Subject: New inspection crawlers for our survey vans

Hello,

We survey sewers for town councils from our own vans, and we mend our own machines. We need 150 crawlers a year: tethered, wheeled, with a forward-looking camera on a powered lift and a ring laser on a boom ahead of it.

Our mains run from 6 in pipes relined to 140 mm up to 610 mm. The lens must reach the pipe's centre line in bores of 200 to 450 mm, and stay within 60 mm of it in the others. The full lift may take 15 s. The laser's ring should fall at least 200 mm ahead of the lens. The head also carries our 0.3 kg lamp, which has an M20 x 1 thread.

One person lowers the crawler on a hook into chambers 900 mm across, so keep it under 15 kg. It works in wet grit and flooded pipes: IP68, to 8 m of water. We want 20 m/min, and 50 N of pull at the tail on wet pipe.

You must use our 305 m tether and its surface unit: 120 V, limited to 2.5 A, 7 ohm there and back. Count on 210 W at the crawler. The plug has a captive M24 x 1.5 nut, a 16 mm nose and a 3.2 mm key. The tether breaks at 4,400 N, and the crawler must hold that, because we haul it out by the tether when something fails, with or without power.

Drivers hit things. The crawler must survive a head-on bump at full speed, laser first. A raised camera that snags while we reel in must not break.

Wheels and camera should each change in ten minutes in the van, with hand tools and no wires cut.

We aim at 9,000 euros a crawler without reel and surface unit, and at most 10,000 euros of tooling in all.

Regards,
Fleet engineering

# The design

**What the 140 mm liner and the tether demand**

1. **The liner sets the cross-section.** With the head down, wheels, hull and camera must fit one circle of 70 mm radius. The 610 mm pipe sets the lift's height.

2. **The tether sets the strongest load.** 4,400 N runs from plug to hull. Driving loads are small: at an estimated 12.8 kg the crawler weighs 126 N. Tyres that touch 47.5 mm off centre wedge in the liner and press with 126 / cos 43° = 172 N in all.

**Wheels that cross joints**

3. **Six wheels of 86 mm, 90 mm apart.** Four wheels on the same 180 mm base would leave 94 mm open between them, and a joint's edge could reach the belly, only 11 mm above the tyres' lowest line. Tracks close that gap, but grit wears them and they are dearer to mend.

4. **Coned TPU tyres on stainless 303 rims.** The cone leans 50° to the axle; the liner's wall leans 48° there. One M6 bolt holds each wheel and two flats drive it.

**A heavy, narrow hull**

5. **Brass body and side covers.** Pull depends on weight. An aluminium hull has under a third of brass's density and would need ballast.

6. **Width is spent from the middle outwards.** Two 22 mm motors lie side by side in a 45 mm room. Then come 5 mm walls, the side gears and the covers, whose faces are 74 mm apart.

**Two motors, six driven wheels**

7. **One motor a side, then gears.** Six wheel motors would need six drivers. One motor with a differential can't turn the crawler on the spot. Chains stretch and need tensioners. Five 45-tooth, module 1 gears a side span the axles exactly, since two pitches of 45 mm make 90 mm.

8. **Torque enough to spin the wheels.** At a friction of 0.9 in the liner a side can use 172 x 0.9 x 0.043 / 2 = 3.3 N m. A 50 W motor gives 0.045 x 62 x 2 x 0.65 = 3.6 N m through its 62:1 head and a 15:30 bevel pair; I rate it at 3.5, with 5.2 at peak. If one wheel takes the whole peak, a gear tooth carries 5.2 / 0.0225 = 231 N, or 231 / (6 x 0.4) = 96 MPa, where case-hardened 16MnCr5 endures about 300. The bevel pinion's teeth carry 2.6 / 0.0064 = 406 N, so that pair's rating must be checked before release.

9. **A dog clutch ahead of each motor, for recovery.** Springs hold the dogs in, so motors and gearing can brake the crawler on a slope. One solenoid draws both out so that the reel can pull freely. It gives 6 N; the two springs need 2 x 0.3 x 5.6 = 3.4 N.

**Raising the lens and keeping it level**

10. **A parallelogram of 200 mm arms.** A single-stage mast with 180 mm of stroke is taller than the liner. From 2° to 69° the arms lift the lens by 200 x (sin 69° - sin 2°) = 180 mm, from 75 to 255 mm above the floor. Arms of 180 mm would end at 237 mm, and the 610 mm pipe needs 241.

11. **A worm drives the arms.** Head, lamp and half the arms, an estimated 1.6 kg, need 1.6 x 9.81 x 0.2 = 3.1 N m. The lift gives 7, and 10 at peak. The worm's lead angle of 3.6° locks, so no brake is needed.

12. **Arms that slip before they break.** Each lower arm is pressed onto an 8° cone of the lift shaft with 1,100 N. At a friction of 0.16 the two slip at about 12 N m, above the motor's peak, so 12 / 0.2 = 60 N square to the arms folds the lift. Below 0.13 the motor would slip them, so the springs' load must be set by test.

**Camera and laser**

13. **The camera plugs in as it is pushed home.** A dowel aligns it, spring contacts connect it and two set screws hold it.

14. **The laser has its own cell.** No wire runs along the boom or through another seal. A 9 mm carbon tube puts the ring 224 mm or more ahead of the lens window. The tube's bracket is printed in PA12.

**Tail, power and water**

15. **The connector hinges on two 8 mm pins,** so it tips up when the crawler hangs. Each pin bends under 2,200 N x 3.5 mm, which is 157 MPa. Behind the body, two 5 mm dowels run through an 18 mm steel spacer into the tail. Without them an upward pull could make the spacer slip and bend each tail screw under 1,100 N x 9 mm, which is over 1,000 MPa. Each dowel carries 2,200 N in shear, which is 112 MPa.

16. **36 V is made on board.** At 2 A the tether loses 14 V and delivers 106 V. The converter hangs under the motors and gives its heat to the bottom cover through a gap pad.

17. **Hull rooms are filled to 1 bar.** At 8 m the water presses with 0.8 bar, so a worn seal leaks outwards first. In air the bottom cover carries 49 x 264 x 0.1 = 1,290 N, or 92 N on each of 14 screws. A grit shield guards each axle seal.

18. **Motors, converter, solenoid, cameras and tail unplug from one harness.** The inner harness is potted where it passes between the rooms. The camera's 4 mm lead is tied to the right upper arm and bows into the head near its pivot.

**Bought parts**

Motors, converter, solenoid, bevel pairs, worm, bearings, seals, camera module, rear camera, locating beacon, glands, valves, carbon tube, laser diode, mirror and cell.

**Making 150 a year**

- Milled: body, side covers and lugs in brass; deck, tail and tail spacer in 303; motor mount, pinion plate, worm carrier, lift housing and head block in 6061. Pockets get round corners, and the pinions' bearing bores share a set-up, as do the lift shaft's bush seats.
- Turned: axles and lift shaft in 420, with a hardened seal track on the axles; camera and laser shells, pins, bushes and shields.
- Hobbed: side gears and the bronze lift sector. Axle gears and idlers share one tooth form.
- Laser-cut, some also bent: arms, bottom cover, cradle, strap bracket. Pivots get 0.5 mm of end play for the sheet's rolled thickness.
- Moulded: the tyres alone.
- Printed: the boom bracket. Its curved saddle, keel and socket come in one piece without a tool.

**Assembly**

1. Fit bearings, axles, gears and idlers, then close the flanks.
2. Pot in the harness. Set the lift housing, with its lower arms, on its dowels.
3. Raise the motor unit from below, slide it into mesh and screw it from above.
4. Fit the tractor board. Slide the deck under the housing's nose.
5. Add worm unit, converter, tail dowels, spacer, tail and connector, and close the bottom.
6. Add cradle, strap, lugs, head block and upper arms.
7. Add camera, boom and laser, then the wheels. Fill and test under water.

**Check against the brief**

The changes due before release, named below, aren't in the model yet: it still has the head, cradle and deck at their old heights, and it lacks the lamp port's sealed socket.

- 140 to 610 mm bores: met from 150 mm up, missed at 140 mm. There the lamp port's cap clears the liner by only 0.6 mm and the arms' front pins by 1.2 mm, so silt or a dent will stop the crawler. Before release the head must hang lower, so the cradle it rests on must drop and the deck, which it clears by only 0.8 mm, must make room for it. After 2 mm the head would also meet the horns of the body's nose and the deck's front screws, so their new shape is still to be worked out. The fit is then to be tested. In the smallest pipes the lamp must come off and the strap must lie folded.
- Lens height: met. It centres in 200 to 450 mm, sits 24 mm high in 140 and 46 mm low in 610.
- Lift time: met, 67° / 6.5° a second = 10.3 s.
- Ring distance: met, 224 mm. The boom's bracket hides the ring's lowest part from the camera, about 35° to either side in a 610 mm pipe, so it must be narrowed or the buyer asked how much may stay hidden. Whether the camera sees the rest there is to be tested.
- Lamp: met for thread and mass, which the lift's load includes, but missed for its supply. Before release the lamp port needs a sealed socket. Which one fits is to be worked out once the lamp's contacts, voltage and current are known, and its watts add to the peak load below.
- Chamber: met, about 770 mm with the head down and the connector tipped up with its plug.
- Mass: met by estimate, 12.8 kg.
- Speed: met on the tread, where 85 rpm gives 23 m/min. In the 140 mm liner the cones may roll on a smaller radius, so that is to be tested; under 37.4 mm the motors must turn faster.
- Pull: to be tested. In a 610 mm pipe 50 N needs a friction of 0.4.
- Tether plug: met for the M24 x 1.5 thread. The 16 mm bore and 3.2 mm keyway leave nose and key no play, so their tolerances must be set, and the buyer must be asked for the contacts' layout and the surface unit's signals.
- Power: to be tested. Peak loads are 5.3 A x 36 V = 191 W, so the converter must be 91% efficient to stay within 210 W.
- IP68 at 8 m: to be tested. The camera relies on static seals alone.
- Tether load: to be tested. In a pull along the pipe the pins see 157 MPa and the lower tail screws 134 MPa, which they bear: the pins' 303 yields at about 200 MPa. A full upward pull in the chamber is harder, because it pries at the tail with 4,400 N x 76 mm = 334 N m. About the upper screws, 29 mm higher, that puts 334 / 0.029 / 2 = 5,760 N on each lower screw, or 406 MPa, and their class, A4-80, yields at 600 MPa. The test must include this pull, because a torn tail drops the crawler.
- Recovery without power: to be tested. The dogs stay in, so the reel must turn the motors back or drag the wheels.
- Bump and snag: to be tested. After a slip the operator resets the arms. In a 200 mm pipe they stand at 5.7°, so a snag must pull with 60 / sin 5.7° = 604 N to fold them. Whether head and arms bear that must be worked out.
- Ten-minute changes: to be tested. The connector takes longer, because its lead is potted into the tail.
- Cost: not costed. Cutting from stock, one gear form and a single mould serve both aims, but parts, hours and the mould must be priced before release.

design.py (build123d, millimetres) builds the pieces and their assembly, and ends with product, the parts list, where each made piece names the folder of its shop programs. Its other words: bodies: what moves as one, the first standing still; joins: how the copies of a body hold; joints: a tree, each at 0 in the pose drawn; stops: copies that meet at the end of a range; loops: pins that close a linkage; couples: gears, screws, belts and cables; followers: pushed along until they touch; rolls: how it runs on the floor; springs: their two ends; cables: drawn only; order: each copy with the way it comes from, and how far; show: about six seconds of the product at work; along: threaded on before the wire is fixed; yearly: how many are made in a year; spec: the ratings, loads, sizes and flows of such a product; drives: what moves each axis; tools: tool points with their payload. Part 1 of 5:

FILE: design.py
"""Six-wheel sewer inspection crawler with a powered camera lift and a ring laser on a boom.

It drives toward -y; its left side is +x. The origin lies on the floor under the middle axle.
"""

import math
from functools import cache

from build123d import *


SIDES = (1, -1)  # left, right
UP, DOWN, FORE, AFT, LEFT, RIGHT = (0, 0, 1), (0, 0, -1), (0, -1, 0), (0, 1, 0), (1, 0, 0), (-1, 0, 0)
CUT, KEEP = Mode.SUBTRACT, Mode.INTERSECT
PITCH = {2: 0.4, 2.5: 0.45, 3: 0.5, 4: 0.7, 5: 0.8, 6: 1.0}  # ISO 261 coarse
CLEAR = {2: 2.4, 2.5: 2.9, 3: 3.4, 4: 4.5, 5: 5.5, 6: 6.6}  # ISO 273 medium
LEAD_IN = 0.4
DOWEL_D, DOWEL_SLIP, DOWEL_DRILL, DOWEL_IN = 3, 3.02, 2.8, 4  # ISO 8734 m6: pressed into one part, a slip fit in the other
CORD, GROOVE_W, GROOVE_DEEP = 1.5, 2.1, 1.2  # O-rings are squeezed by a fifth
THIN_CORD, THIN_GROOVE_W, THIN_GROOVE_DEEP = 1, 1.4, 0.8  # and so are those of valves, glands and the lamps' window

# Wheels and axles. Stations along an axle count from the centre plane.
WHEEL_D, AXLE_PITCH = 86, 90
AXLE_Z = WHEEL_D / 2
AXLE_Y = (-AXLE_PITCH, 0, AXLE_PITCH)
IDLER_Y = (-AXLE_PITCH / 2, AXLE_PITCH / 2)
AXLE_TURN = (0, -16, -32)  # whole teeth of the side gears
TYRE_IN, TYRE_OUT, TREAD_END, TYRE_FACE_R = 44, 57, 47.5, 31.5
NOTCHES, NOTCH_W, NOTCH_DEEP = 18, 1.6, 1.6
RIM_R, RIM_BORE, RIM_OUT = 35, 32, 53
HUB_R, HUB_IN, HUB_OUT, HUB_NOSE = 26, 47, 56, 57.5
HUB_SCREW_R, HUB_SCREW_ANGLES = 20, (20, 110, 200, 290)
AXLE_D, JOURNAL_D, AXLE_END, DRIVE_AXLE_IN = 12, 10, 53.5, 10.5
WHEEL_SEAT_D, AXLE_FLATS, TRACK_END, FLATS_AT = 11, 9, 45.8, 46.8  # two flats drive the wheel; they lie under the seal's lip, which a cone leads onto its track
PIN_D, GEAR_PIN_L, GEAR_PIN_AT, GEAR_RECESS, END_FLOAT = 3, 18, 30.8, 29, 0.1  # a cross pin drives the gear
GEAR_TEETH, MODULE, BACKLASH, GEAR_IN, GEAR_OUT = 45, 1, 0.1, 28, 34
IDLER_PIN_D, IDLER_BORE, IDLER_BUSH_BORE, IDLER_BUSH_L = 8, 10, 8.1, 6.8  # the bush closes by 0.04 as it is pressed in, and runs with 0.05 of play
INNER_BEARING, INNER_AT = (10, 19, 5), 23.5  # 6800
OUTER_BEARING, OUTER_AT = (12, 24, 6), 34.5  # 6901
PINION_BEARING, WORM_BEARING = (6, 19, 6), (10, 22, 6)  # 626 and 6900
PRESS, JOURNAL_PRESS, BUSH_PRESS = 0.01, 0.004, 0.04  # on the diameter: N7 bearing seats and m6 pins; k5 journals; bushes in H7 seats
INNER_SEAT, OUTER_SEAT, PINION_SEAT, WORM_SEAT = (round(sizes[1] - PRESS, 2) for sizes in (INNER_BEARING, OUTER_BEARING, PINION_BEARING, WORM_BEARING))
LIP_SEAL, SEAL_AT, SEAL_GUARD_D = (12, 22, 5), 40.7, 13  # DIN 3760 sizes; the fill presses the seal against a lip of the cover
BOSS_D, BOSS_END, SHIELD_D = 30, 46.5, 48

# Body
BODY_HALF, FLANK, BODY_BOTTOM, BODY_TOP, BODY_REAR = 37, 31, 14, 74, 162
NOSE_Y, HORN_Y, HORN_TIP, HORN_IN, HORN_STEP = -153, -162, -173, 22.5, 63
BODY_PROFILE = [(BODY_REAR, BODY_BOTTOM), (BODY_REAR, BODY_TOP), (HORN_Y, BODY_TOP), (HORN_Y, HORN_STEP, 3.5),
                (HORN_TIP, 54), (HORN_TIP, 49), (-121, BODY_BOTTOM)]
COVER_HALF, COVER_CHAMFER = 120, 3.5
POCKET_R, POCKET_FLOOR, COVER_SEAL_R = 24.2, 27.5, 26.2  # gear pocket
COVER_SCREWS = [(y, z) for y in (-109, -67.5, -22.5, 22.5, 67.5, 109) for z in (-24.5, 25)]  # from the middle axle
BAY_HALF, BAY_FRONT, BAY_REAR, BAY_CORNER = 22.5, -112, 148, 6.5  # motor room
LOW_ROOF, BEVEL_ROOF, HIGH_ROOF, ROOF_STEP = 57, 59, 68, -2
TRAY_HALF, TRAY_FRONT, TRAY_REAR, TRAY_FLOOR, LEDGE = 19.5, -132, 4, 60.5, 63  # electronics room
BOTTOM_HALF, BOTTOM_T = 32, 3
BOTTOM_SCREWS = [(s * x, y) for s in SIDES for x, y in ((28, -115), (28, -73.5), (28, -28.5), (28, 28.5), (28, 73.5), (28, 126), (14, 156))]
BOARD_HALF, BOARD_ENDS, BOARD_Y, BOARD_T, LEDGE_IN = 19, (-62, 50), -68, 1.6, 11.3
BOARD_SCREWS = [(s * 14, y) for y in (-58, 0, 34.5) for s in SIDES]  # from the board's origin
HARNESS_HEADER, BEACON_HEADER = (0, 42), (13.2, -15)  # side-entry, from the board's origin; their leads leave aft
FEED_THICK, FEED_Z, FEED_HOLE_D, FEED_PITCH, SENSOR_D = 10, 64.5, 4.2, 5.6, 4
FEED_HOLES = {name: (k - 3) * FEED_PITCH for k, name in enumerate(("supply", "tether", "right drive", "lift", "sensor", "left drive", "cameras"))}
TETHER_PLUG, CLUTCH_PLUG, CAMERA_PLUG, REAR_PLUG = (97, 26), (54, 18.5), (82, 31.5), (100, 21.5)  # front end and height, on the motor room's walls

# Deck and what stands on it
DECK_HALF, DECK_FRONT, DECK_REAR, DECK_BASE, DECK_TOP = 33, -148, 54, 78, 81
PLATEAU_HALF, PLATEAU_REAR, RIDGE_IN, RIDGE_REAR, SPINE_HALF, SPINE_REAR, ARM_NOTCH = 20, -97, 26, 30, 13.5, -55, 25
DECK_SCREWS = [(s * x, y) for s in SIDES for x, y in ((14, -141), (27, -116), (25.5, -61.5), (25.5, -28.5), (25.5, 14))]
DECK_CHAMFER, SCALLOP_D, SCALLOP_FLOOR = 2.5, 8, 76.5
SCOOP_R, SCOOP_FROM, SCOOP_TO = 10, (0, -152, 85.3), (0, -121, 90.6)
DECK_VALVE, ELBOW, ELBOW_Z, CAMERA_GLAND = (-4, -36), (12, -48), 87, (19, 66)
GLAND_SCREW, GLAND_TAB, GLAND_D, GLAND_L = (27, 62), 2, 7, 5
VALVE_THREAD, VALVE_D, VALVE_SEAT_D = 8, 12.4, 13  # M8 x 1
BEACON_THREAD, BEACON_FLATS, TETHER_THREAD, TETHER_FLATS = 6, 11, 8, 13  # M6 and M8 x 1; each flange holds its O-ring in a groove
STRAP_W, STRAP_T, STRAP_PINS, STRAP_FOLD = 19, 1.2, ((-104, 89.5), (-62, 89.5)), ((-34, 112), (-32.5, 118), (-37, 121.5))
STRAP_LAP, LAP_FROM, STITCH_EDGE, THREAD_W, TACK_W = 34, 7, 2, 0.4, 2  # the sewn lap lies on the upper run, so far from the front pin
YOKE_HALF, YOKE_T, YOKE_SCREWS = 12.5, 2.5, ((0, -94), (0, -72))
YOKE_CHEEK = [(-109, DECK_TOP), (-57, DECK_TOP), (-57, 94, 2), (-92, 103, 3), (-99, 103, 2), (-99, 94, 1), (-109, 94, 3)]
CRADLE_T, CRADLE_FLOOR, CRADLE_TOP, CRADLE_STEM, CRADLE_FRONT = 2.5, 36.5, 72, 10.5, -209
CRADLE_FLAT, WING_ANGLE, WING_L, WING_REAR, CRADLE_SCREWS = 11.5, 60, 13, -174, (46, 65)
PAD_T, PAD_REAR, PAD_SCREW = 2, -186, -202

# Wheel drives
MOTOR_X, MOTOR_D, MOTOR_FACE, MOTOR_L, MOTOR_PCD, MOTOR_PILOT, MOTOR_SHAFT_L = 11.15, 22, -33, 75, 14, 8, 11
MOTOR_PLUG, PLUG_SUNK, PLUG_DROP = (10, 5, 10), 3, 3  # the harness plugs into each motor
MOUNT_FRONT, MOUNT_HALF, MOUNT_BOTTOM, MOUNT_SCREWS = -50, 22.3, 18, (-59.5, -42)
MOUNT_FLOOR, PLATE_T, PLATE_SCREWS = 3.5, 19, [(s * 18.5, z) for s in SIDES for z in (-10.8, 10.8)]
PLATE_DOWELS, WEB_DOWELS = [(4, 10.5), (-17.5, -19)], [(0, MOUNT_SCREWS[0] + s * 6.5) for s in SIDES]  # the pinion plate to the mount, and to the body
PINION_SPAN, PINION_STUB, STUB_FLATS = 12, 6.5, 5  # between a pinion's two bearings; the hexagon that its dog slides on
PINION_TEETH, BEVEL_TEETH, BEVEL_FACE, PINION_PIN, BEVEL_PIN = 15, 30, 5, 18.2, 13.5

# Dog clutches; stations count forward from the motors' face. Springs hold them in, and one solenoid draws both out for freewheel
CLUTCH_ROOM_D, DOG_D, DOG_AT, DOG_SCREW, DOG_FACE = 19, 14, MOUNT_FLOOR + 0.5, 6.7, 11.3
CLAW_ANGLES, CLAW_SPAN, CLAW_IN, CLAW_H, NOTCH_SPAN, NOTCH_IN, NOTCH_DEPTH = (30, 150, 270), 45, 5.2, 1.5, 60, 4, 1.7
DOG_FLANGE_D, DOG_FLANGE_T, DOG_HUB_D, CLUTCH_SHIFT = 18, 1.2, 8, 2.1
FORK_T, FORK_PLAY, FORK_R, FORK_TOP, SOLENOID_DROP = 1.5, 0.2, 9.2, 3, 17.5
FORK_AT = DOG_FACE - FORK_PLAY - FORK_T
SOLENOID_D, SOLENOID_L, SOLENOID_THREAD, SOLENOID_NOSE, PLUNGER_D, POLE_AT = 16, 30, 10, 6, 6, 20  # M10 x 1

# The converter that makes 36 V of the tether's 120 V hangs under the motors, and gives its heat to the bottom cover
CONVERTER, CONVERTER_Y, CONVERTER_PLATE_T, GAP_PAD_T = (36.8, 58, 12.7), -2, 3, 1.2  # a quarter brick
CONVERTER_SCREWS = [(s * 13.1, t * 23.6) for s in SIDES for t in SIDES]
HANGER_SCREWS = [(s * 12, y) for y in MOUNT_SCREWS for s in SIDES]

# Lift
ARM_L, LIFT_ANGLE, LIFT_LOW, LIFT_HIGH = 200, 35, 2, 71
LIFT_STROKE_END = 69  # the controller ends the 180 mm stroke here, short of the stop
LOWER_PIVOT, UPPER_PIVOT = (50, 83), (81, 96)  # y, z
ARM_REACH = (-ARM_L * math.cos(math.radians(LIFT_ANGLE)), ARM_L * math.sin(math.radians(LIFT_ANGLE)))
LOWER_IN, LOWER_T, UPPER_IN, UPPER_T, JOGGLE, JOGGLE_AT, JOGGLE_ANGLE = 16.4, 6, 24.95, 3, 6, 9, 25
PIVOT_D, BUSH_D, BUSH_FLANGE, END_PLAY = 5, 7, 0.9, 0.5  # the play takes up the rolled thickness of the arms
REAR_SHOULDER, LOWER_SHOULDER, BLOCK_SUNK, PIVOT_THREAD = 6, 10, 3, 5  # the pivots' shoulders are sunk, so that no thread is bent
UPPER_JOURNAL, LOWER_JOURNAL = UPPER_T + BUSH_FLANGE + END_PLAY, LOWER_T + BUSH_FLANGE + END_PLAY
LUG_SUNK, WAIST_SUNK = REAR_SHOULDER - UPPER_JOURNAL, LOWER_SHOULDER - LOWER_JOURNAL
LOWER_ARM = [(-8.5, -8.5, 8.4), (6, -8.5, 10), (26, -2, 30), (128, 6, 4), (152, -6.5, 8), (ARM_L + 6, -6, 5.8),
             (ARM_L + 6, 6, 5.8), (159, 4, 4), (136, 18, 5), (-8.5, 8.5, 8.4)]
UPPER_ARM = [(-8.5, -8.5, 8.4), (30, -8.5, 20), (174, -4, 20), (ARM_L + 6.5, -7, 6.4), (ARM_L + 6.5, 6, 6),
             (172, 12, 8), (30, 8.5, 20), (-8.5, 8.5, 8.4)]
LEAD_D, TIE_W, TIES = 4, 2.5, (45, 150)  # the camera's lead lies on the right upper arm, and then along its inner face
SHAFT_D, SHAFT_BUSH_D, SHAFT_BUSH_IN, SHAFT_SEAL_AT = 12, 15, 4.1, 13
# Each lower arm sits on a cone, on which two disc springs press it with 1100 N. It slips at 6 N m, so that a pull or knock on the head folds the lift
CONE_D, CONE_ANGLE, SLIP_BUSH_D, DISC_SPRING, DISC_RISE = 10.5, 8, 12.5, (4.2, 12, 0.6), 0.1  # the discs are pressed down from a rise of 0.4
SHAFT_BUSH_L, SHAFT_FLANGE_D, SHAFT_FLANGE_T = 12, 17, 1
SHAFT_FLANGE_AT = SHAFT_BUSH_IN + SHAFT_BUSH_L - SHAFT_FLANGE_T
KEY_W, KEY_SEAT, KEY_WAY = 3, 1.8, 1.4  # DIN 6885 B, a size under the usual so that it passes the bush's seat
SECTOR_TEETH, SECTOR_W, SECTOR_HUB_R, WORM_D, WORM_BORE = 50, 8, 8.5, 16, 8
SECTOR_R, HOB_R = 26.8, 8.5  # the hob, a little larger than the worm, leaves a throat that the worm bears in along a line
SECTOR_HALF_ANGLE = 90 - (LIFT_HIGH - LIFT_ANGLE)  # at the top of the lift its flank lies level, under a ledge of the housing
WORM_Z = LOWER_PIVOT[1] - (SECTOR_TEETH * MODULE + WORM_D) / 2
WORM_HELIX = math.degrees(math.atan(MODULE / WORM_D))
WORM_FRONT, WORM_END, WORM_PIN, CARRIER_FRONT, CARRIER_REAR, CARRIER_HALF = 43.5, 57, 62, 68, 94, 15
CARRIER_EARS, CARRIER_ROOF, CARRIER_SLOT, CARRIER_WINDOW, CARRIER_BOTTOM = 56, 5, 5.5, (76, 85), 14
WORM_REAR_BEARING, COUPLING_SCREW, LIFT_PLATE_T, LIFT_MOTOR_L, LIFT_SHAFT_L, LIFT_PLUG_AT = 86.5, 83, 2.5, 50, 15, 42
LIFT_PLATE_SCREWS = [(s * 10.8, z) for s in SIDES for z in (-9.8, 9.8)]
HOUSING_HALF, HOUSING_FRONT, HOUSING_FOOT, HOUSING_REAR, HOUSING_TOP = 15.5, -15, 12, 92, 97
SLOT_HALF, SLOT_FRONT, SLOT_REAR, SLOT_TOP, STOP_LEDGE = 5, 20.5, 79.5, 92.5, 31
NOSE_GAP = 1  # the housing stands on its foot alone, and the deck slides out from under its nose
HOUSING_SCREWS, CARRIER_SCREWS, HOUSING_DOWELS = ([(s * 9.3, y) for s in SIDES for y in ys] for ys in ((39,), (60, 80.5), (71.5,)))
LID_T, LID_REAR, LID_SCREWS, LIFT_VALVE, REST_SCREWS = 1.5, 62, ((9, 17), (-9, 57)), (4, 33), ((-7.5, -6), (-7.5, 12))
BEACON_X, BEACON_D, BEACON_L = 9, 10, 26
BEACON_SLIT, SLIT_LAND = 3, 1.5  # a slit under the beacon, potted with it, keeps its bore from being a shorted turn round the coil
LUG_IN, LUG_OUT, LUG_SCREWS = 21, 30, (101, 117)
LUG_X, LUG_DOWELS = (LUG_IN + LUG_OUT) / 2, (92, 123)
LUG_PROFILE = [(73, BODY_TOP), (128, BODY_TOP), (122, 95, 6), (95, 98, 10), (84, 104.5, 8), (73, 104.5, 8)]

# Head block, from the camera's axis on its front face
HEAD_Y, HEAD_Z = -128, 183
HEAD_LOWER = (LOWER_PIVOT[0] + ARM_REACH[0] - HEAD_Y, LOWER_PIVOT[1] + ARM_REACH[1] - HEAD_Z)
HEAD_UPPER = (UPPER_PIVOT[0] + ARM_REACH[0] - HEAD_Y, UPPER_PIVOT[1] + ARM_REACH[1] - HEAD_Z)
BLOCK_HALF, BLOCK_TOP, BLOCK_REAR, BLOCK_WALL, BLOCK_BELLY, BLOCK_ROUND = 27.5, 39, 53, 7.5, 6.5, 2
BLOCK_WAIST, BLOCK_NECK, NECK_FROM, CHEEK_BOTTOM = 15.45, 24, 37.5, 21.3
LIP_FRONT, LIP_TOP, LIP_R, HULL_BOTTOM, HULL_HALF, HULL_KNEE = -31, 6.5, 24.5, -34.25, 11, -7
HULL_WALL, HULL_STEP, HORN_ROOM, HORN_ROOM_FRONT, HORN_ROOM_TOP = 4.5, -14, 19.5, -1, 1  # the hull passes the nose as it comes down
SHOE_HALF, SHOE_FRONT, SHOE_REAR, SHOE_SEAT, SHOE_T = 20, 7.5, 50.5, 36, 2
SHOE_BOSS, SHOE_RIB, SHOE_STUD_Z, PORT_CAP_H = 6.5, 1.5, 4.4, 2.5  # with the head in its cradle these pass a 140 bore
SHOE_MID = (SHOE_FRONT + SHOE_REAR) / 2
SHOE_SCREWS = [(s * 16.6, t * 18) for s in SIDES for t in SIDES]
WELL_HALF, WELL_CORNER, WELL_FLOOR, WIRE_WAY, LOCK_SCREW = (11, 15), 5, 8.2, 10.4, (9, 28)
HEAD_GLAND, HEAD_GLAND_SCREW, GLAND_FLOOR = (6.5, 25), (8, 15), 49  # sunk in the rear face, left of the middle, so that its lead turns to the right arm in a wide bow
GLAND_HEAD_D, GLAND_OUTLET = 9, (7, 3.3)  # its outlet: sideways, and above the floor
CAMERA_CONTACT, CONTACT_SCREWS = 10, [(s * 6.2, 0) for s in SIDES]  # spring contacts meet the camera as it is pushed home on its dowel
PORT_THREAD, PORT_CAP_D = 20, 27  # M20 x 1

# Camera and laser: stations count forward from the block's front face
COLLAR_OD, COLLAR_L, SPIGOT_D, COLLAR_SCREW_R, SET_SCREW_AT = 45, 18, 28, 18.3, 13
THREE_SCREWS, SET_SCREW_ANGLES = (90, 210, 330), (60, 120)
CAMERA_DOWEL, CAMERA_DOWEL_IN = (0, -COLLAR_SCREW_R), 3  # through the collar into block and camera
SPANNER_HOLES = [(3.5, 14.5, 44), (3.5, 14.5, 136), (2.5, 15, 26), (2.5, 15, 154)]  # diameter, station, angle
NECK_D, BARREL_D, PLUG_D, BARREL_REAR, PLUG_END, BARREL_FRONT = 48, 66, 60, 43, 58, 95
BARREL_SCREW_AT, DIAGONALS, CARDINALS = 49, (45, 135, 225, 315), (0, 90, 180, 270)
BAND_FRONT, FACE_T, BEZEL_FRONT, BEZEL_SCREW_R, BEZEL_SEAT = 103, 2, 110.5, 28.5, 106.5
LENS_D, GLASS_D, GLASS_T, FACE_D, LED_WINDOW_D = 28, 30, 2, 63, 48.6
GLASS_PLAY, CAMERA_VALVE, VALVE_SUNK = 0.1, 68, 0.7  # the windows float on their O-rings; the valve is underneath
LED_R, LED_SLOT_W, LED_SPAN, LED_BOARD_D, LED_SCREW_R, LED_WELL_W = 19.5, 4.6, 24, 44, 18.5, 4.2
CAMERA_BOARD_D, CAMERA_SCREW_R, MODULE_SCREWS, CAMERA_WIRE_HOLE = 56, 24, [(s * 10, t * 10) for s in SIDES for t in SIDES], (0, 17)
BOOM_SCREWS = [(s * 7, 90) for s in SIDES]
BRACKET_TOP, BRACKET_BOTTOM, SOCKET_D, SOCKET_END = -28, -36, 20.6, 200
ROD_D, ROD_FROM, ROD_TO, ROD_SCREW_AT, INSERT_D, INSERT_L = 9, 174, 281, 190, 5, 4
LASER_D, LASER_CAP, LASER_BARREL, LASER_NUT, LASER_GAP, LASER_NOSE, LASER_DOME = 19, 273, 278, 317, 325, 331, 338
LASER_THREAD, LASER_BORE, NUT_D, WINDOW_D = 17, 16.2, 29, 24  # M17 x 0.75
CAP_SCREW_AT, CAP_SCREW_ANGLE, CAP_FLUTE_D, CAP_FLUTE_DEEP, CAP_FLUTE_L = 275.5, 20, 5, 0.8, 4

# Tail
TAIL_FRONT, TAIL_REAR, TAIL_HALF, TAIL_BOTTOM, TAIL_EDGE, TAIL_CROWN = 180, 220, 30, 20, 65, 75
FLUTES, FLUTE_PITCH, FLUTE_D, FLUTE_DEEP, FLUTE_L = 8, 8.2, 9, 1.5, 23  # pitch in degrees
TAIL_SCREWS = [(s * 23.5, z) for s in SIDES for z in (28, 57)]
TETHER_Z, REAR_CAMERA_Z, TAIL_SEAL_Z, HINGE_Y, TONGUE_HALF, EAR_OUT = 32, 60, 47, 238, 10, 17.5
EAR_HALF, BRIDGE_TOP, STOP_FLAT = 12, 17.5, 11  # from the hinge: tipped up, the connector's flat lies on the bridge between the ears
REAR_CAMERA_L, REAR_CAMERA_SUNK = 25, 2
CONNECTOR_D, CONNECTOR_L, THREAD_AT = 26, 33, 18  # M24 x 1.5, for the coupling nut that is captive on the tether's plug
SOCKET_BORE, KEYWAY_W, KEYWAY_TO, INSERT_T, CONTACT_L = 16, 3.2, 9.5, 6, 4.5  # the plug's key is 4.5 in before the contacts touch
HINGE_PIN_D, HINGE_THREAD = 8, 10  # M10 x 1
LEAD_DROP = 3  # the lead runs so far under the hinge, where its length stays the same as the connector tips
TETHER_GLAND_Z, LEAD_WELL, LEAD_WELL_Z, REAR_WAY_Z, REAR_WAY_D = 36.5, (14, 32), 34, 35.5, 14
SPACER_OUTLINE = [(28.5, 22.5, 5), (28.5, 62, 3), (14, 71.5, 3)]
TAIL_DOWELS = [(s * 16, 26.5) for s in SIDES]  # from the body through the spacer into the tail; they carry an upward pull
TAIL_DOWEL_D, TAIL_DOWEL_SLIP, TAIL_DOWEL_L, TAIL_DOWEL_IN = 5, 5.05, 32, 7


def polar(radius, degrees):
    return radius * math.cos(math.radians(degrees)), radius * math.sin(math.radians(degrees))


def on_x(x):
    """Sketch plane (y, z), extruding to the left."""
    return Plane.YZ.offset(x)


def on_y(y):
    """Sketch plane (x, z), extruding forward."""
    return Plane.XZ.offset(-y)


def on_z(z):
    return Plane.XY.offset(z)


def outline(corners):
    """A polygon; a third number rounds that corner."""
    if sum(a[0] * b[1] - a[1] * b[0] for a, b in zip(corners, corners[1:] + corners[:1])) < 0:
        corners = corners[::-1]
    with BuildSketch() as sketch:
        Polygon(*[c[:2] for c in corners], align=None)
        for x, y, radius in (c for c in corners if len(c) > 2 and c[2]):
            fillet(sketch.vertices().sort_by_distance((x, y, 0))[0], radius)
    return sketch.sketch


def both_sides(half):
    """The corners of a symmetric outline from those of one half."""
    return half + [(-c[0], *c[1:]) for c in half[::-1]]


def rect(x0, x1, y0, y1, radius=0):
    return outline([(x0, y0, radius), (x1, y0, radius), (x1, y1, radius), (x0, y1, radius)])


def discs(diameter, *centres):
    with BuildSketch() as sketch:
        with Locations(*centres or [(0, 0)]):
            Circle(diameter / 2)
    return sketch.sketch


def hexagon(flats):
    return Face(Wire.make_polygon([polar(flats / math.sqrt(3), 30 + 60 * k) for k in range(6)]))


def slot(start, end, width):
    with BuildSketch() as sketch:
        SlotArc(Edge.make_line(start, end), width)
    return sketch.sketch


def section(corners):
    """Half a turned section, (radius, station) a corner; a third number chamfers that corner."""
    points = []
    for k, corner in enumerate(corners):
        here = Vector(corner[0], 0, corner[1])
        beside = [Vector(c[0], 0, c[1]) for c in (corners[k - 1], corners[(k + 1) % len(corners)])]
        points += [here + (b - here).normalized() * corner[2] for b in beside] if len(corner) > 2 else [here]
    return Face(Wire.make_polygon(points))


def sleeve(bore, outside, z0, z1, edge=0.3):
    return section([(bore / 2, z0, edge), (outside / 2, z0, edge), (outside / 2, z1, edge), (bore / 2, z1, edge)])


def groove(inside):
    """The O-ring groove whose middle line is the rim of that sketch."""
    rim = inside.face().outer_wire()
    return Face(rim.offset_2d(GROOVE_W / 2), [rim.offset_2d(-GROOVE_W / 2)])


def round_groove(radius, width=GROOVE_W):
    return Face(Wire.make_circle(radius + width / 2), [Wire.make_circle(radius - width / 2)])


def drilled(mouths, way, *steps, lead=0):
    """Holes along way; each step is (diameter, depth), lead the 90 degree countersink at the mouth."""
    corners, top = [(0, 0)], 0
    for diameter, depth in steps:
        corners += [(diameter / 2 + lead, 0), (diameter / 2, lead)] if lead and not top else [(diameter / 2, top)]
        corners, top = corners + [(diameter / 2, depth)], depth
    drill = Solid.revolve(section(corners + [(0, top)]), 360, Axis.Z)
    with Locations(*[Plane(mouth, z_dir=way) for mouth in mouths]):
        add(drill, mode=CUT)


def tapped(mouths, way, size, engaged, lead=0):
    """Blind threads: tap and drill each run a little over 1.5 pitches further."""
    run = round(1.5 * PITCH[size] + 0.06, 1)
    drilled(mouths, way, (size, engaged + run), (size - PITCH[size], engaged + 2 * run), lead=lead)


def reamed(mouths, way, diameter, engaged=DOWEL_IN):
    """Blind holes for dowels: the drill runs a little further than the reamer."""
    drilled(mouths, way, (diameter, engaged), (DOWEL_DRILL, engaged + 0.6))


CROSS_SINK, CROSS_HEAD = {2: 4.4, 3: 6.3, 4: 9.4}, {2: 3.8, 3: 5.5, 4: 8.4}  # ISO 7046: the countersink, and the head that lies flush in it
SOCKET_SINK = {3: 6.7, 4: 8.96}  # ISO 10642
SINK_LAND = 0.4  # in thin sheet the hole is wider, and so much of it is left


def sunk_hole(size, depth, sinks=CROSS_SINK):
    return max(CLEAR[size], round(sinks[size] - 2 * (depth - SINK_LAND), 1))


def countersunk(mouths, way, size, depth, cross=True):
    sinks = CROSS_SINK if cross else SOCKET_SINK
    sink, hole = sinks[size], sunk_hole(size, depth, sinks)
    drilled(mouths, way, (hole, depth), lead=(sink - hole) / 2)


def tooth_half_angle(teeth, radius, shift=0):
    """Half the angle, in radians, that a 20 degree involute tooth takes at that radius."""
    pitch_r, pressure = teeth * MODULE / 2, math.radians(20)
    at = math.acos(min(1, pitch_r * math.cos(pressure) / radius))
    thick = math.pi * MODULE / 2 + 2 * shift * math.tan(pressure) - BACKLASH
    return thick / 2 / pitch_r + math.tan(pressure) - pressure - math.tan(at) + at


def gear_outline(teeth, turn=0):
    """Involute teeth, the first centred at turn degrees."""
    pitch_r = teeth * MODULE / 2
    root, tip = pitch_r - 1.25 * MODULE, pitch_r + MODULE
    flank = [(r, math.degrees(tooth_half_angle(teeth, r))) for r in (root, pitch_r, tip)]
    edges = []
    for k in range(teeth):
        mid, step = turn + k * 360 / teeth, 360 / teeth
        rising, falling = [polar(r, mid - a) for r, a in flank], [polar(r, mid + a) for r, a in flank[::-1]]
        edges += [Edge.make_three_point_arc(*rising), Edge.make_line(rising[-1], falling[0]),
                  Edge.make_three_point_arc(*falling), Edge.make_line(falling[-1], polar(root, mid + step - flank[0][1]))]
    return Face(Wire(edges))


def gear_pocket(radius, cusp=0):
    """The outline round the five side gears, from the middle axle."""
    with BuildSketch() as sketch:
        with Locations(*[(y, 0) for y in AXLE_Y + IDLER_Y]):
            Circle(radius)
        if cusp:
            fillet([v for v in sketch.vertices() if abs(v.Y) > 1], cusp)
    return sketch.sketch


# The middle lines of the covers' O-rings
def side_seal_line():
    return gear_pocket(COVER_SEAL_R, 4)


def bottom_seal_line():
    return rect(-BAY_HALF - 2, BAY_HALF + 2, BAY_FRONT - 2, BAY_REAR + 2, BAY_CORNER + 2)


def deck_seal_line():
    return rect(-TRAY_HALF - 2.2, TRAY_HALF + 2.2, TRAY_FRONT - 2.2, TRAY_REAR + 2.2, 5.7)


def housing_seal_line():
    return rect(-13.2, 13.2, HOUSING_FOOT + 3.5, HOUSING_REAR - 2.3, 4)


def shoe_seal_line():
    return rect(-WELL_HALF[0] - 2.2, WELL_HALF[0] + 2.2, -WELL_HALF[1] - 2.2, WELL_HALF[1] + 2.2, 7.2)


# ---------------------------------------------------------------- chassis

def make_body():
    with BuildPart() as body:
        extrude(on_x(0) * outline(BODY_PROFILE), amount=BODY_HALF, both=True)
        nose = both_sides([(HORN_IN, NOSE_Y, 6.5), (HORN_IN, HORN_Y), (HORN_IN + 6, HORN_TIP - 1)])
        extrude(outline(nose), amount=BODY_TOP, mode=CUT)
        for s in SIDES:
            facet = [(s * (BODY_HALF + 1), NOSE_Y + 2), (s * 31.5, HORN_TIP - 1), (s * (BODY_HALF + 1), HORN_TIP - 1)]
            extrude(outline(facet), amount=HORN_STEP, mode=CUT)
            flank, inward = Plane((s * FLANK, 0, AXLE_Z), (0, s, 0), (s, 0, 0)), (-s, 0, 0)
            extrude(flank * rect(-COVER_HALF, COVER_HALF, -40, 40), amount=BODY_HALF - FLANK, mode=CUT)
            extrude(flank * gear_pocket(POCKET_R), amount=POCKET_FLOOR - FLANK, mode=CUT)
            drilled([(s * POCKET_FLOOR, y, AXLE_Z) for y in AXLE_Y], inward, (INNER_SEAT, POCKET_FLOOR - INNER_AT), (16.5, 6), lead=LEAD_IN)
            drilled([(s * POCKET_FLOOR, y, AXLE_Z) for y in IDLER_Y], inward, (IDLER_PIN_D, 4), lead=LEAD_IN)
            tapped([(s * FLANK, y, AXLE_Z + z) for y, z in COVER_SCREWS], inward, 3, 5)
        # motor room, open below
        extrude(rect(-BAY_HALF, BAY_HALF, BAY_FRONT, BAY_REAR, BAY_CORNER), amount=LOW_ROOF, mode=CUT)
        extrude(rect(-BAY_HALF, BAY_HALF, ROOF_STEP, BAY_REAR, BAY_CORNER), amount=HIGH_ROOF, mode=CUT)
        extrude(rect(-BAY_HALF, BAY_HALF, AXLE_Y[0] - 13, AXLE_Y[0] + 13, BAY_CORNER), amount=BEVEL_ROOF, mode=CUT)
        extrude(on_z(BODY_BOTTOM) * groove(bottom_seal_line()), amount=GROOVE_DEEP, dir=UP, mode=CUT)
        tapped([(x, y, BODY_BOTTOM) for x, y in BOTTOM_SCREWS], UP, 3, 5)
        # electronics room with ledges for the board
        extrude(on_z(LEDGE) * rect(-TRAY_HALF, TRAY_HALF, TRAY_FRONT, TRAY_REAR, 3.5), amount=BODY_TOP, mode=CUT)
        ledges = sorted({BOARD_Y + y for _, y in BOARD_SCREWS})
        for front, rear in zip(ledges, ledges[1:] + [TRAY_REAR + 3.5]):
            extrude(on_z(TRAY_FLOOR) * rect(-TRAY_HALF, TRAY_HALF, front + 3.5, rear - 3.5, 3.5), amount=LEDGE - TRAY_FLOOR, mode=CUT)
        extrude(on_z(TRAY_FLOOR) * rect(-LEDGE_IN, LEDGE_IN, TRAY_FRONT, TRAY_REAR, 3.5), amount=LEDGE - TRAY_FLOOR, mode=CUT)
        tapped([(x, BOARD_Y + y, LEDGE) for x, y in BOARD_SCREWS], DOWN, 2.5, 3.4)
        countersunk([(0, y, TRAY_FLOOR) for y in MOUNT_SCREWS], DOWN, 4, TRAY_FLOOR - LOW_ROOF, cross=False)
        drilled([(x, y, TRAY_FLOOR) for x, y in WEB_DOWELS], DOWN, (DOWEL_D, TRAY_FLOOR - LOW_ROOF))
        for line in (deck_seal_line(), housing_seal_line()):
            extrude(on_z(BODY_TOP) * groove(line), amount=GROOVE_DEEP, dir=DOWN, mode=CUT)
        extrude(on_z(HIGH_ROOF) * sector_slot(), amount=BODY_TOP - HIGH_ROOF, mode=CUT)
        drilled([(x, y, BODY_TOP) for x, y in HOUSING_SCREWS + CARRIER_SCREWS], DOWN, (CLEAR[3], BODY_TOP - HIGH_ROOF))
        drilled([(x, y, HIGH_ROOF) for x, y in HOUSING_SCREWS], UP, (6, 3))
        drilled([(x, y, BODY_TOP) for x, y in HOUSING_DOWELS], DOWN, (DOWEL_D, BODY_TOP - HIGH_ROOF))
        drilled([(*CAMERA_GLAND, BODY_TOP)], DOWN, (GLAND_D, BODY_TOP - HIGH_ROOF), lead=LEAD_IN)
        tapped([(*GLAND_SCREW, BODY_TOP)], DOWN, 3, 4)
        tapped([(x, y, BODY_TOP) for x, y in DECK_SCREWS], DOWN, 3, 5.5)
        tapped([(s * LUG_X, y, BODY_TOP) for s in SIDES for y in LUG_SCREWS], DOWN, 3, 5)
        reamed([(s * LUG_X, y, BODY_TOP) for s in SIDES for y in LUG_DOWELS], DOWN, DOWEL_D)
        tapped([(0, NOSE_Y, z) for z in CRADLE_SCREWS], AFT, 4, 8, lead=0.7)
        tapped([(x, BODY_REAR, z) for x, z in TAIL_SCREWS], FORE, 5, 9)
        drilled([(x, BODY_REAR, z) for x, z in TAIL_DOWELS], FORE, (TAIL_DOWEL_D, TAIL_DOWEL_IN), (TAIL_DOWEL_D - 0.2, TAIL_DOWEL_IN + 0.6))
        drilled([(0, BODY_REAR, REAR_WAY_Z)], FORE, (REAR_WAY_D, BODY_REAR - BAY_REAR), lead=LEAD_IN)
    return body.part


def sector_slot(front=SLOT_FRONT):
    return slot((0, front + SLOT_HALF), (0, SLOT_REAR - SLOT_HALF), 2 * SLOT_HALF)


def make_side_cover():
    """About the middle axle; z counts from the robot's centre plane."""
    top, bottom, half = BODY_TOP - AXLE_Z, BODY_BOTTOM - AXLE_Z, COVER_HALF - 0.1
    axles, inward = [(y, 0) for y in AXLE_Y], DOWN
    with BuildPart() as cover:
        edge = [(bottom, FLANK), (top, FLANK), (top, BODY_HALF - COVER_CHAMFER), (top - COVER_CHAMFER, BODY_HALF), (bottom, BODY_HALF)]
        extrude(on_x(0) * outline(edge), amount=half, both=True)
        extrude(on_z(BODY_HALF) * discs(BOSS_D, *axles), amount=BOSS_END - BODY_HALF)
        extrude(on_z(FLANK) * gear_pocket(POCKET_R), amount=OUTER_AT - FLANK, mode=CUT)
        extrude(on_z(FLANK) * groove(side_seal_line()), amount=GROOVE_DEEP, dir=UP, mode=CUT)
        drilled([(*c, OUTER_AT) for c in axles], UP, (OUTER_SEAT, OUTER_BEARING[2]), (SEAL_GUARD_D, BOSS_END - OUTER_AT), lead=LEAD_IN)
        shoulder = OUTER_AT + OUTER_BEARING[2]
        drilled([(*c, shoulder) for c in axles], UP, (LIP_SEAL[1], SEAL_AT + LIP_SEAL[2] - shoulder), lead=0.3)
        drilled([(y, 0, OUTER_AT) for y in IDLER_Y], UP, (IDLER_PIN_D + 0.05, 1.3))
        drilled([(*c, BODY_HALF) for c in COVER_SCREWS], inward, (6, 3), (CLEAR[3], 6))
    return cover.part


def make_bottom_cover():
    with BuildPart() as cover:
        extrude(rect(-BOTTOM_HALF, BOTTOM_HALF, -COVER_HALF, BODY_REAR - 1, 4), amount=BOTTOM_T)
        countersunk([(x, y, 0) for x, y in BOTTOM_SCREWS], UP, 3, BOTTOM_T, cross=False)
    return cover.part


def make_deck():
    raised = DECK_TOP - DECK_BASE
    with BuildPart() as deck:
        plan = [(DECK_HALF, DECK_FRONT + 7), (DECK_HALF, DECK_REAR, 3), (ARM_NOTCH, DECK_REAR), (ARM_NOTCH, RIDGE_REAR, 3.5),
                (HOUSING_HALF + 0.3, RIDGE_REAR), (HOUSING_HALF + 0.3, HOUSING_FOOT - 0.3, 3.5)]
        extrude(on_z(BODY_TOP) * outline(both_sides([(RIDGE_IN, DECK_FRONT)] + plan)), amount=DECK_TOP - BODY_TOP)
        for s in SIDES:
            with BuildSketch(on_z(DECK_BASE)):
                add(slot((s * 23, DECK_FRONT - 5), (s * 23, -111), RIDGE_IN - PLATEAU_HALF))
                add(outline([(s * SPINE_HALF, PLATEAU_REAR, 3.5), (s * 40, PLATEAU_REAR), (s * 40, -67), (s * RIDGE_IN, -67),
                             (s * RIDGE_IN, RIDGE_REAR), (s * 40, RIDGE_REAR), (s * 40, 60), (0, 60), (0, SPINE_REAR), (s * SPINE_HALF, SPINE_REAR)]))
            extrude(amount=raised, mode=CUT)
            bevel = [(s * (DECK_HALF - DECK_CHAMFER), DECK_TOP), (s * DECK_HALF, DECK_TOP), (s * DECK_HALF, DECK_TOP - DECK_CHAMFER)]
            extrude(on_y(DECK_REAR) * outline(bevel), amount=DECK_REAR - DECK_FRONT, mode=CUT)
        with BuildSketch(on_z(SCALLOP_FLOOR)):
            add(discs(SCALLOP_D, *DECK_SCREWS))
            for x, y in DECK_SCREWS:
                if abs(x) > PLATEAU_HALF:
                    add(slot((x, y), (math.copysign(DECK_HALF + 4, x), y), 5))
        extrude(amount=DECK_TOP - SCALLOP_FLOOR, mode=CUT)
        drilled([(x, y, SCALLOP_FLOOR) for x, y in DECK_SCREWS], DOWN, (CLEAR[3], SCALLOP_FLOOR - BODY_TOP))
        run = Vector(SCOOP_TO) - Vector(SCOOP_FROM)
        with Locations(Plane(SCOOP_FROM, (1, 0, 0), run)):
            Cylinder(SCOOP_R, run.length, rotation=(0, 0, 90), align=(Align.CENTER, Align.CENTER, Align.MIN), mode=CUT)
            with Locations((0, 0, run.length)):
                Sphere(SCOOP_R, arc_size1=0, rotation=(0, 0, 90), align=None, mode=CUT)
        tapped([(x, y, DECK_TOP) for x, y in YOKE_SCREWS], DOWN, 3, 3.5)
        drilled([(*DECK_VALVE, DECK_BASE)], DOWN, (VALVE_THREAD, DECK_BASE - BODY_TOP))
        drilled([(*ELBOW, DECK_BASE)], DOWN, (BEACON_THREAD, DECK_BASE - BODY_TOP))
    return deck.part


def make_feed_through():  # between the two rooms; the harness, which has plugs at all its ends, is potted into it on the bench
    half = BAY_HALF - 0.1
    with BuildPart() as block:
        extrude(outline(both_sides([(half, 0.1, BAY_CORNER), (half, FEED_THICK)])), amount=HIGH_ROOF - LOW_ROOF)
        drilled([(x, FEED_THICK, FEED_Z - LOW_ROOF) for x in FEED_HOLES.values()], FORE, (FEED_HOLE_D, FEED_THICK))
    return block.part


def bent_strip(thick, radius, legs):
    """The edge of a sheet that starts at the origin along +x; each leg is (straight length, bend after it, + toward +y)."""
    faces, here = [], Location()
    for length, angle in legs:
        faces.append(here * Face(Wire.make_polygon([(0, 0), (length, 0), (length, thick), (0, thick)])))
        here = here * Pos(length, 0)
        if angle:
            centre = Vector(0, thick + radius if angle > 0 else -radius)
            turned = [Pos(centre) * Rot(0, 0, angle * f) * Pos(-centre) for f in (0, 0.5, 1)]
            under, over = ([(t * Pos(0, y)).position for t in turned] for y in (0, thick))
            faces.append(here * Face(Wire([Edge.make_three_point_arc(*under), Edge.make_line(under[2], over[2]),
                                           Edge.make_three_point_arc(*over[::-1]), Edge.make_line(over[0], under[0])])))
            here = here * turned[2]
    with BuildSketch() as sketch:
        for face in faces:
            add(face)
    return sketch.sketch


def wing_outline():
    """A wing of the cradle: y, and the distance from the end of its bend."""
    return [(WING_REAR, 0), (WING_REAR, WING_L, 3), (CRADLE_FRONT + 4.5, WING_L, 4), (CRADLE_FRONT, 3), (CRADLE_FRONT, 0)]

def make_cradle():
    """The sheet bracket at the nose that the lowered head rests in; z = 0 is its underside."""
    t, height = CRADLE_T, CRADLE_TOP - CRADLE_FLOOR
    with BuildPart() as cradle:
        floor = both_sides([(CRADLE_FLAT, CRADLE_FRONT), (CRADLE_FLAT, WING_REAR), (CRADLE_STEM, WING_REAR), (CRADLE_STEM, NOSE_Y - 2 * t - 1)])
        extrude(outline(floor), amount=t)
        extrude(on_x(0) * Pos(NOSE_Y - 2 * t - 1, 0) * bent_strip(t, t, [(1, 90), (1, 0)]), amount=CRADLE_STEM, both=True)
        extrude(on_y(NOSE_Y) * outline(both_sides([(CRADLE_STEM, 2 * t), (CRADLE_STEM, height, 5)])), amount=t)
        bend_x, bend_z = CRADLE_FLAT + polar(2 * t, WING_ANGLE - 90)[0], 2 * t + polar(2 * t, WING_ANGLE - 90)[1]
        with BuildPart(mode=Mode.PRIVATE) as wing:
            extrude(on_y(WING_REAR) * Pos(CRADLE_FLAT - 1, 0) * bent_strip(t, t, [(1, WING_ANGLE)]), amount=WING_REAR - CRADLE_FRONT)
            slope = Plane((bend_x, 0, bend_z), AFT, (polar(1, WING_ANGLE - 90)[0], 0, polar(1, WING_ANGLE - 90)[1]))
            extrude(slope * outline(wing_outline()), amount=-t)
        add(wing.part)
        mirror(wing.part, Plane.YZ)
        countersunk([(0, NOSE_Y - t, z - CRADLE_FLOOR) for z in CRADLE_SCREWS], AFT, 4, t)
        drilled([(0, PAD_SCREW, t)], DOWN, (2, t))
    return cradle.part


def make_cradle_pad():
    with BuildPart() as pad:
        extrude(rect(-CRADLE_FLAT - 0.5, CRADLE_FLAT + 0.5, CRADLE_FRONT - PAD_SCREW, PAD_REAR - PAD_SCREW, 1), amount=PAD_T)
        countersunk([(0, 0, PAD_T)], DOWN, 2, PAD_T)
    return pad.part


def make_strap_bracket():
    t, flat = YOKE_T, YOKE_HALF - 2 * YOKE_T
    with BuildPart() as bracket:
        extrude(on_y(0) * Pos(0, DECK_TOP) * bent_strip(t, t, [(flat, 90), (25, 0)]), amount=120)
        mirror(about=Plane.YZ)
        extrude(on_x(0) * outline(YOKE_CHEEK), amount=YOKE_HALF, both=True, mode=KEEP)
        countersunk([(x, y, DECK_TOP + t) for x, y in YOKE_SCREWS], DOWN, 3, t, cross=False)
        drilled([(YOKE_HALF, y, z) for y, z in STRAP_PINS], RIGHT, (CLEAR[3], t))
        drilled([(-YOKE_HALF, y, z) for y, z in STRAP_PINS], LEFT, (3, t))
    return bracket.part


SLEEVE_D = 5  # the sleeves that the strap hangs on
STRAP_R, STRAP_PLY = SLEEVE_D / 2 + 0.1, STRAP_T + 0.05  # inside its turns; from one layer of the lap to the other
STRAP_WAY = (Vector(STRAP_PINS[0]) - Vector(STRAP_FOLD[-1])).normalized()  # down the upper run
STRAP_OUT = Vector(STRAP_WAY.Y, -STRAP_WAY.X)
STRAP_START = Vector(STRAP_PINS[0]) - STRAP_WAY * (LAP_FROM + STRAP_LAP)


def strap_legs():
    """The loop from its inner end, round both pins and back over that end: its straights, each with the turn that follows it."""
    *turns, last = [Vector(c) for c in STRAP_PINS + STRAP_FOLD]
    points = [STRAP_START, *turns, *[p + STRAP_OUT * STRAP_PLY for p in (last, STRAP_START + STRAP_WAY * STRAP_LAP)]]
    ways = [b - a for a, b in zip(points, points[1:])]
    return [(a.length, a.get_angle(b)) for a, b in zip(ways, ways[1:])] + [(ways[-1].length, 0)]


def make_strap():
    """The loop that the crawler is lowered by; x runs along its lap, z across it."""
    with BuildPart() as strap:
        extrude(bent_strip(STRAP_T, STRAP_R, strap_legs()), amount=STRAP_W / 2, both=True, dir=UP)
    return strap.part


# ---------------------------------------------------------------- wheels and their gears

def axle_profile(start):
    r, journal, shoulder = AXLE_D / 2, JOURNAL_D / 2, INNER_AT + INNER_BEARING[2]
    return [(0, start), (journal, start, LEAD_IN), (journal, shoulder), (r, shoulder), (r, TRACK_END), (WHEEL_SEAT_D / 2, FLATS_AT),
            (WHEEL_SEAT_D / 2, AXLE_END, 0.5), (0, AXLE_END)]


def make_axle(start=INNER_AT):  # the seal's track is hardened and plunge-ground
    with BuildPart() as axle:
        revolve(section(axle_profile(start)), Axis.Z)
        tapped([(0, 0, AXLE_END)], DOWN, 6, 10.4)
        for s in SIDES:
            extrude(on_z(FLATS_AT) * rect(-AXLE_D / 2, AXLE_D / 2, s * (AXLE_FLATS / 2 - 0.02), s * AXLE_D), amount=AXLE_END - FLATS_AT, mode=CUT)
        drilled([(AXLE_D, 0, GEAR_PIN_AT)], RIGHT, (PIN_D, 2 * AXLE_D))
    return axle.part


def make_drive_axle():
    with BuildPart() as axle:
        add(make_axle(DRIVE_AXLE_IN))
        drilled([(0, JOURNAL_D, BEVEL_PIN)], FORE, (PIN_D, 2 * JOURNAL_D))
    return axle.part


def axle_gear_blank():
    tip, bore, recess, boss = (GEAR_TEETH / 2 + 1) * MODULE, AXLE_D / 2 + 0.01, INNER_BEARING[1] / 2 + 1, OUTER_AT - END_FLOAT
    return [(recess, GEAR_IN), (tip, GEAR_IN), (tip, GEAR_OUT), (7.75, GEAR_OUT), (7.75, boss), (bore, boss, 0.3), (bore, GEAR_RECESS, 0.3), (recess, GEAR_RECESS)]


def pin_slot():
    """Across the axle gear's inner face; its ends keep the pin in."""
    return on_z(GEAR_RECESS) * slot((-GEAR_PIN_L / 2 + 0.5, 0), (GEAR_PIN_L / 2 - 0.5, 0), PIN_D + 0.06)


PIN_SLOT_DEEP = GEAR_PIN_AT + PIN_D / 2 + 0.02 - GEAR_RECESS


def make_axle_gear():
    with BuildPart() as gear:
        revolve(section(axle_gear_blank()), Axis.Z)
        extrude(on_z(GEAR_IN) * gear_outline(GEAR_TEETH), amount=OUTER_AT - GEAR_IN, dir=UP, mode=KEEP)
        extrude(pin_slot(), amount=PIN_SLOT_DEEP, dir=UP, mode=CUT)
    return gear.part


def make_idler():
    with BuildPart() as idler:
        extrude(on_z(GEAR_IN) * gear_outline(GEAR_TEETH), amount=GEAR_OUT - GEAR_IN, dir=UP)
        drilled([(0, 0, GEAR_OUT)], DOWN, (IDLER_BORE, GEAR_OUT - GEAR_IN), lead=LEAD_IN)
    return idler.part


def make_idler_bush():
    with BuildPart() as bush:
        revolve(sleeve(IDLER_BUSH_BORE, IDLER_BORE + BUSH_PRESS, 0, IDLER_BUSH_L, 0.2), Axis.Z)
    return bush.part


def make_grit_shield():
    r, bore, end = SHIELD_D / 2, BOSS_D / 2 - 0.04, TYRE_IN - 0.6
    with BuildPart() as shield:
        revolve(section([(bore, BODY_HALF, LEAD_IN), (r, BODY_HALF), (r, end, 1.5), (bore, end)]), Axis.Z)
    return shield.part


def make_wheel_rim():
    with BuildPart() as rim:
        revolve(section([(RIM_BORE / 2, TYRE_IN, LEAD_IN), (RIM_R, TYRE_IN), (RIM_R, RIM_OUT, 5), (RIM_BORE / 2, RIM_OUT, LEAD_IN)]), Axis.Z)
        drilled([(*polar(HUB_SCREW_R, a), RIM_OUT) for a in HUB_SCREW_ANGLES], DOWN, (3, RIM_OUT - TYRE_IN))
    return rim.part


def make_tyre():
    r, lip = WHEEL_D / 2, HUB_R + 0.2
    with BuildPart() as tyre:
        revolve(section([(RIM_R, TYRE_IN), (r, TYRE_IN, 1), (r, TREAD_END), (TYRE_FACE_R, TYRE_OUT), (lip + 0.3, TYRE_OUT),
                         (lip, RIM_OUT), (RIM_R - 5, RIM_OUT), (RIM_R, RIM_OUT - 5)]), Axis.Z)
        notch = [(r - NOTCH_DEEP, TYRE_IN - 1), (r + 1, TYRE_IN - 1), (r + 1, TYRE_OUT), (TYRE_FACE_R + 0.2, TYRE_OUT), (r - NOTCH_DEEP, TREAD_END - 0.8)]
        cutter = extrude(Plane.XZ * outline(notch), amount=NOTCH_W / 2, both=True, mode=Mode.PRIVATE)
        with PolarLocations(0, NOTCHES, 5):
            add(cutter, mode=CUT)
    return tyre.part


def make_wheel_hub():
    bore, pilot = CLEAR[6] / 2, RIM_BORE / 2 - 0.03
    with BuildPart() as hub:
        revolve(section([(bore, HUB_IN), (pilot, HUB_IN, LEAD_IN), (pilot, RIM_OUT), (HUB_R, RIM_OUT), (HUB_R, HUB_OUT, LEAD_IN), (8, HUB_OUT),
                         (6.5, HUB_NOSE), (bore, HUB_NOSE)]), Axis.Z)
        with BuildSketch(on_z(HUB_IN)) as socket:  # for the axle's flats
            Circle(WHEEL_SEAT_D / 2 + 0.1)
            Rectangle(2 * AXLE_D, AXLE_FLATS + 0.02, mode=KEEP)
            fillet([v for v in socket.vertices() if abs(v.Y) > 1], 1.3)
        extrude(amount=AXLE_END - HUB_IN, mode=CUT)
        drilled([(*polar(HUB_SCREW_R, a), HUB_OUT) for a in HUB_SCREW_ANGLES], DOWN, (CLEAR[3], HUB_OUT - RIM_OUT))
    return hub.part


# ---------------------------------------------------------------- motor unit

def mount_outline():
    return rect(-MOUNT_HALF, MOUNT_HALF, MOUNT_BOTTOM - AXLE_Z, LOW_ROOF - AXLE_Z, 1)


def fork_web(play=0):
    """From the two dogs down to the solenoid's plunger."""
    wide = MOTOR_X + 3 + play
    return outline(both_sides([(wide, FORK_TOP + play), (wide, -7 - play), (3.5 + play, -SOLENOID_DROP - 4.5 - play, 3)]))


def make_motor_mount():
    """z = 0 is the motors' face, +z forward, y up from their axes. The fork's window guides it, and its floor is the fork's stop."""
    length, axes = MOTOR_FACE - MOUNT_FRONT, [(s * MOTOR_X, 0) for s in SIDES]
    floor, top, bottom = MOUNT_FLOOR, LOW_ROOF - AXLE_Z, MOUNT_BOTTOM - AXLE_Z
    with BuildPart() as mount:
        extrude(mount_outline(), amount=length)
        drilled([(*c, length) for c in axes], DOWN, (CLUTCH_ROOM_D, length - floor), (MOTOR_PILOT, length))
        extrude(on_z(FORK_AT) * fork_web(FORK_PLAY), amount=length - FORK_AT, mode=CUT)
        drilled([(0, -SOLENOID_DROP, FORK_AT)], DOWN, (6, FORK_AT))
        countersunk([(x + polar(MOTOR_PCD / 2, a)[0], polar(MOTOR_PCD / 2, a)[1], floor) for x, _ in axes for a in THREE_SCREWS], DOWN, 2, floor)
        tapped([(*c, length) for c in PLATE_SCREWS], DOWN, 3, 6)
        reamed([(*c, length) for c in PLATE_DOWELS], DOWN, DOWEL_D)
        tapped([(0, top, MOTOR_FACE - MOUNT_SCREWS[1])], FORE, 4, 6.5)
        drilled([(x, top, DOG_SCREW) for x, _ in axes], FORE, (CLEAR[3], 6))
        tapped([(x, bottom, MOTOR_FACE - y) for x, y in HANGER_SCREWS[2:]], AFT, 3, 5)
    return mount.part


def make_pinion_plate():
    """Each bore takes both bearings of a pinion; its lip takes the thrust."""
    top, bottom = LOW_ROOF - AXLE_Z, MOUNT_BOTTOM - AXLE_Z
    with BuildPart() as plate:
        extrude(mount_outline(), amount=PLATE_T)
        drilled([(s * MOTOR_X, 0, PLATE_T) for s in SIDES], DOWN, (PINION_SEAT, PINION_SPAN + PINION_BEARING[2]), (16, PLATE_T), lead=LEAD_IN)
        drilled([(0, -SOLENOID_DROP, PLATE_T)], DOWN, (SOLENOID_THREAD, SOLENOID_NOSE + 2), (SOLENOID_THREAD - 1, PLATE_T))
        drilled([(*c, PLATE_T) for c in PLATE_SCREWS], DOWN, (CLEAR[3], PLATE_T))
        reamed([(*c, 0) for c in PLATE_DOWELS], UP, DOWEL_SLIP, DOWEL_IN + 0.5)
        tapped([(0, top, MOUNT_FRONT - MOUNT_SCREWS[0])], FORE, 4, 6.5)
        reamed([(x, top, MOUNT_FRONT - y) for x, y in WEB_DOWELS], FORE, DOWEL_SLIP, DOWEL_IN + 0.5)
        tapped([(x, bottom, MOUNT_FRONT - y) for x, y in HANGER_SCREWS[:2]], AFT, 3, 5)
    return plate.part


PINION_BEARING_AT = MOUNT_FRONT - PLATE_T - AXLE_Y[0]  # along a pinion's axis, from the front axle
PINION_STATIONS = (PINION_BEARING_AT, PINION_BEARING_AT + PINION_SPAN)
STUB_AT = PINION_STATIONS[1] + PINION_BEARING[2]


def make_pinion_shaft():
    (front, rear), (bore, _, width) = PINION_STATIONS, PINION_BEARING
    seat, relieved, end = (bore + JOURNAL_PRESS) / 2, bore / 2 - 0.01, STUB_AT + PINION_STUB
    with BuildPart() as shaft:
        revolve(section([(0, 11), (relieved, 11, LEAD_IN), (relieved, front - 0.5), (seat, front), (seat, front + width), (4, front + width), (4, rear),
                         (seat, rear), (seat, STUB_AT - 0.5), (relieved, STUB_AT), (relieved, end, LEAD_IN), (0, end)]), Axis.Z)
        extrude(on_z(STUB_AT) * (discs(8) - hexagon(STUB_FLATS - 0.08)), amount=PINION_STUB, mode=CUT)
        drilled([(0, 4, PINION_PIN)], FORE, (2, 8))
    return shaft.part


def claws(inside, span, corner=0):
    """Three sectors, from that radius out past a dog's rim."""
    with BuildSketch() as sketch:
        for angle in CLAW_ANGLES:
            add(outline([(0, 0), polar(DOG_D, angle - span / 2), polar(DOG_D, angle + span / 2)]))
        Circle(inside, mode=CUT)
        if corner:
            fillet([v for v in sketch.vertices() if math.hypot(v.X, v.Y) < DOG_D / 2], corner)
    return sketch.sketch


def motor_shaft_hole():
    return discs(4.02) - rect(-3, 3, 1.51, 3)


def make_drive_dog():
    """The flat of the gearhead's shaft drives it; a set screw keeps it off the mount's floor."""
    with BuildPart() as dog:
        revolve(section([(0, DOG_AT), (DOG_D / 2, DOG_AT, 0.3), (DOG_D / 2, DOG_FACE), (0, DOG_FACE)]), Axis.Z)
        extrude(on_z(DOG_FACE) * claws(NOTCH_IN, NOTCH_SPAN, 1.1), amount=NOTCH_DEPTH, dir=DOWN, mode=CUT)
        extrude(motor_shaft_hole(), amount=DOG_FACE, mode=CUT)
        drilled([(0, DOG_D / 2, DOG_SCREW)], FORE, (3, DOG_D / 2 - 1))
    return dog.part


CLUTCH_SPRING_AT, CLUTCH_SPRING_TO = DOG_FACE + DOG_FLANGE_T, MOTOR_FACE - AXLE_Y[0] - STUB_AT  # from the dog's flange to the bearing's inner ring


def make_sliding_dog():
    """Its claws have square flanks, so no torque throws them out, and they hold both ways."""
    flange, hub, end = DOG_FLANGE_D / 2, DOG_HUB_D / 2, CLUTCH_SPRING_TO - CLUTCH_SHIFT
    with BuildPart() as dog:
        extrude(on_z(DOG_FACE - CLAW_H) * (claws(CLAW_IN, CLAW_SPAN) & discs(DOG_D)), amount=CLAW_H, dir=UP)
        revolve(section([(0, DOG_FACE), (flange, DOG_FACE), (flange, CLUTCH_SPRING_AT, 0.3), (hub, CLUTCH_SPRING_AT), (hub, end, 0.3), (0, end)]), Axis.Z)
        extrude(on_z(DOG_FACE) * hexagon(STUB_FLATS), amount=end - DOG_FACE, dir=UP, mode=CUT)
    return dog.part
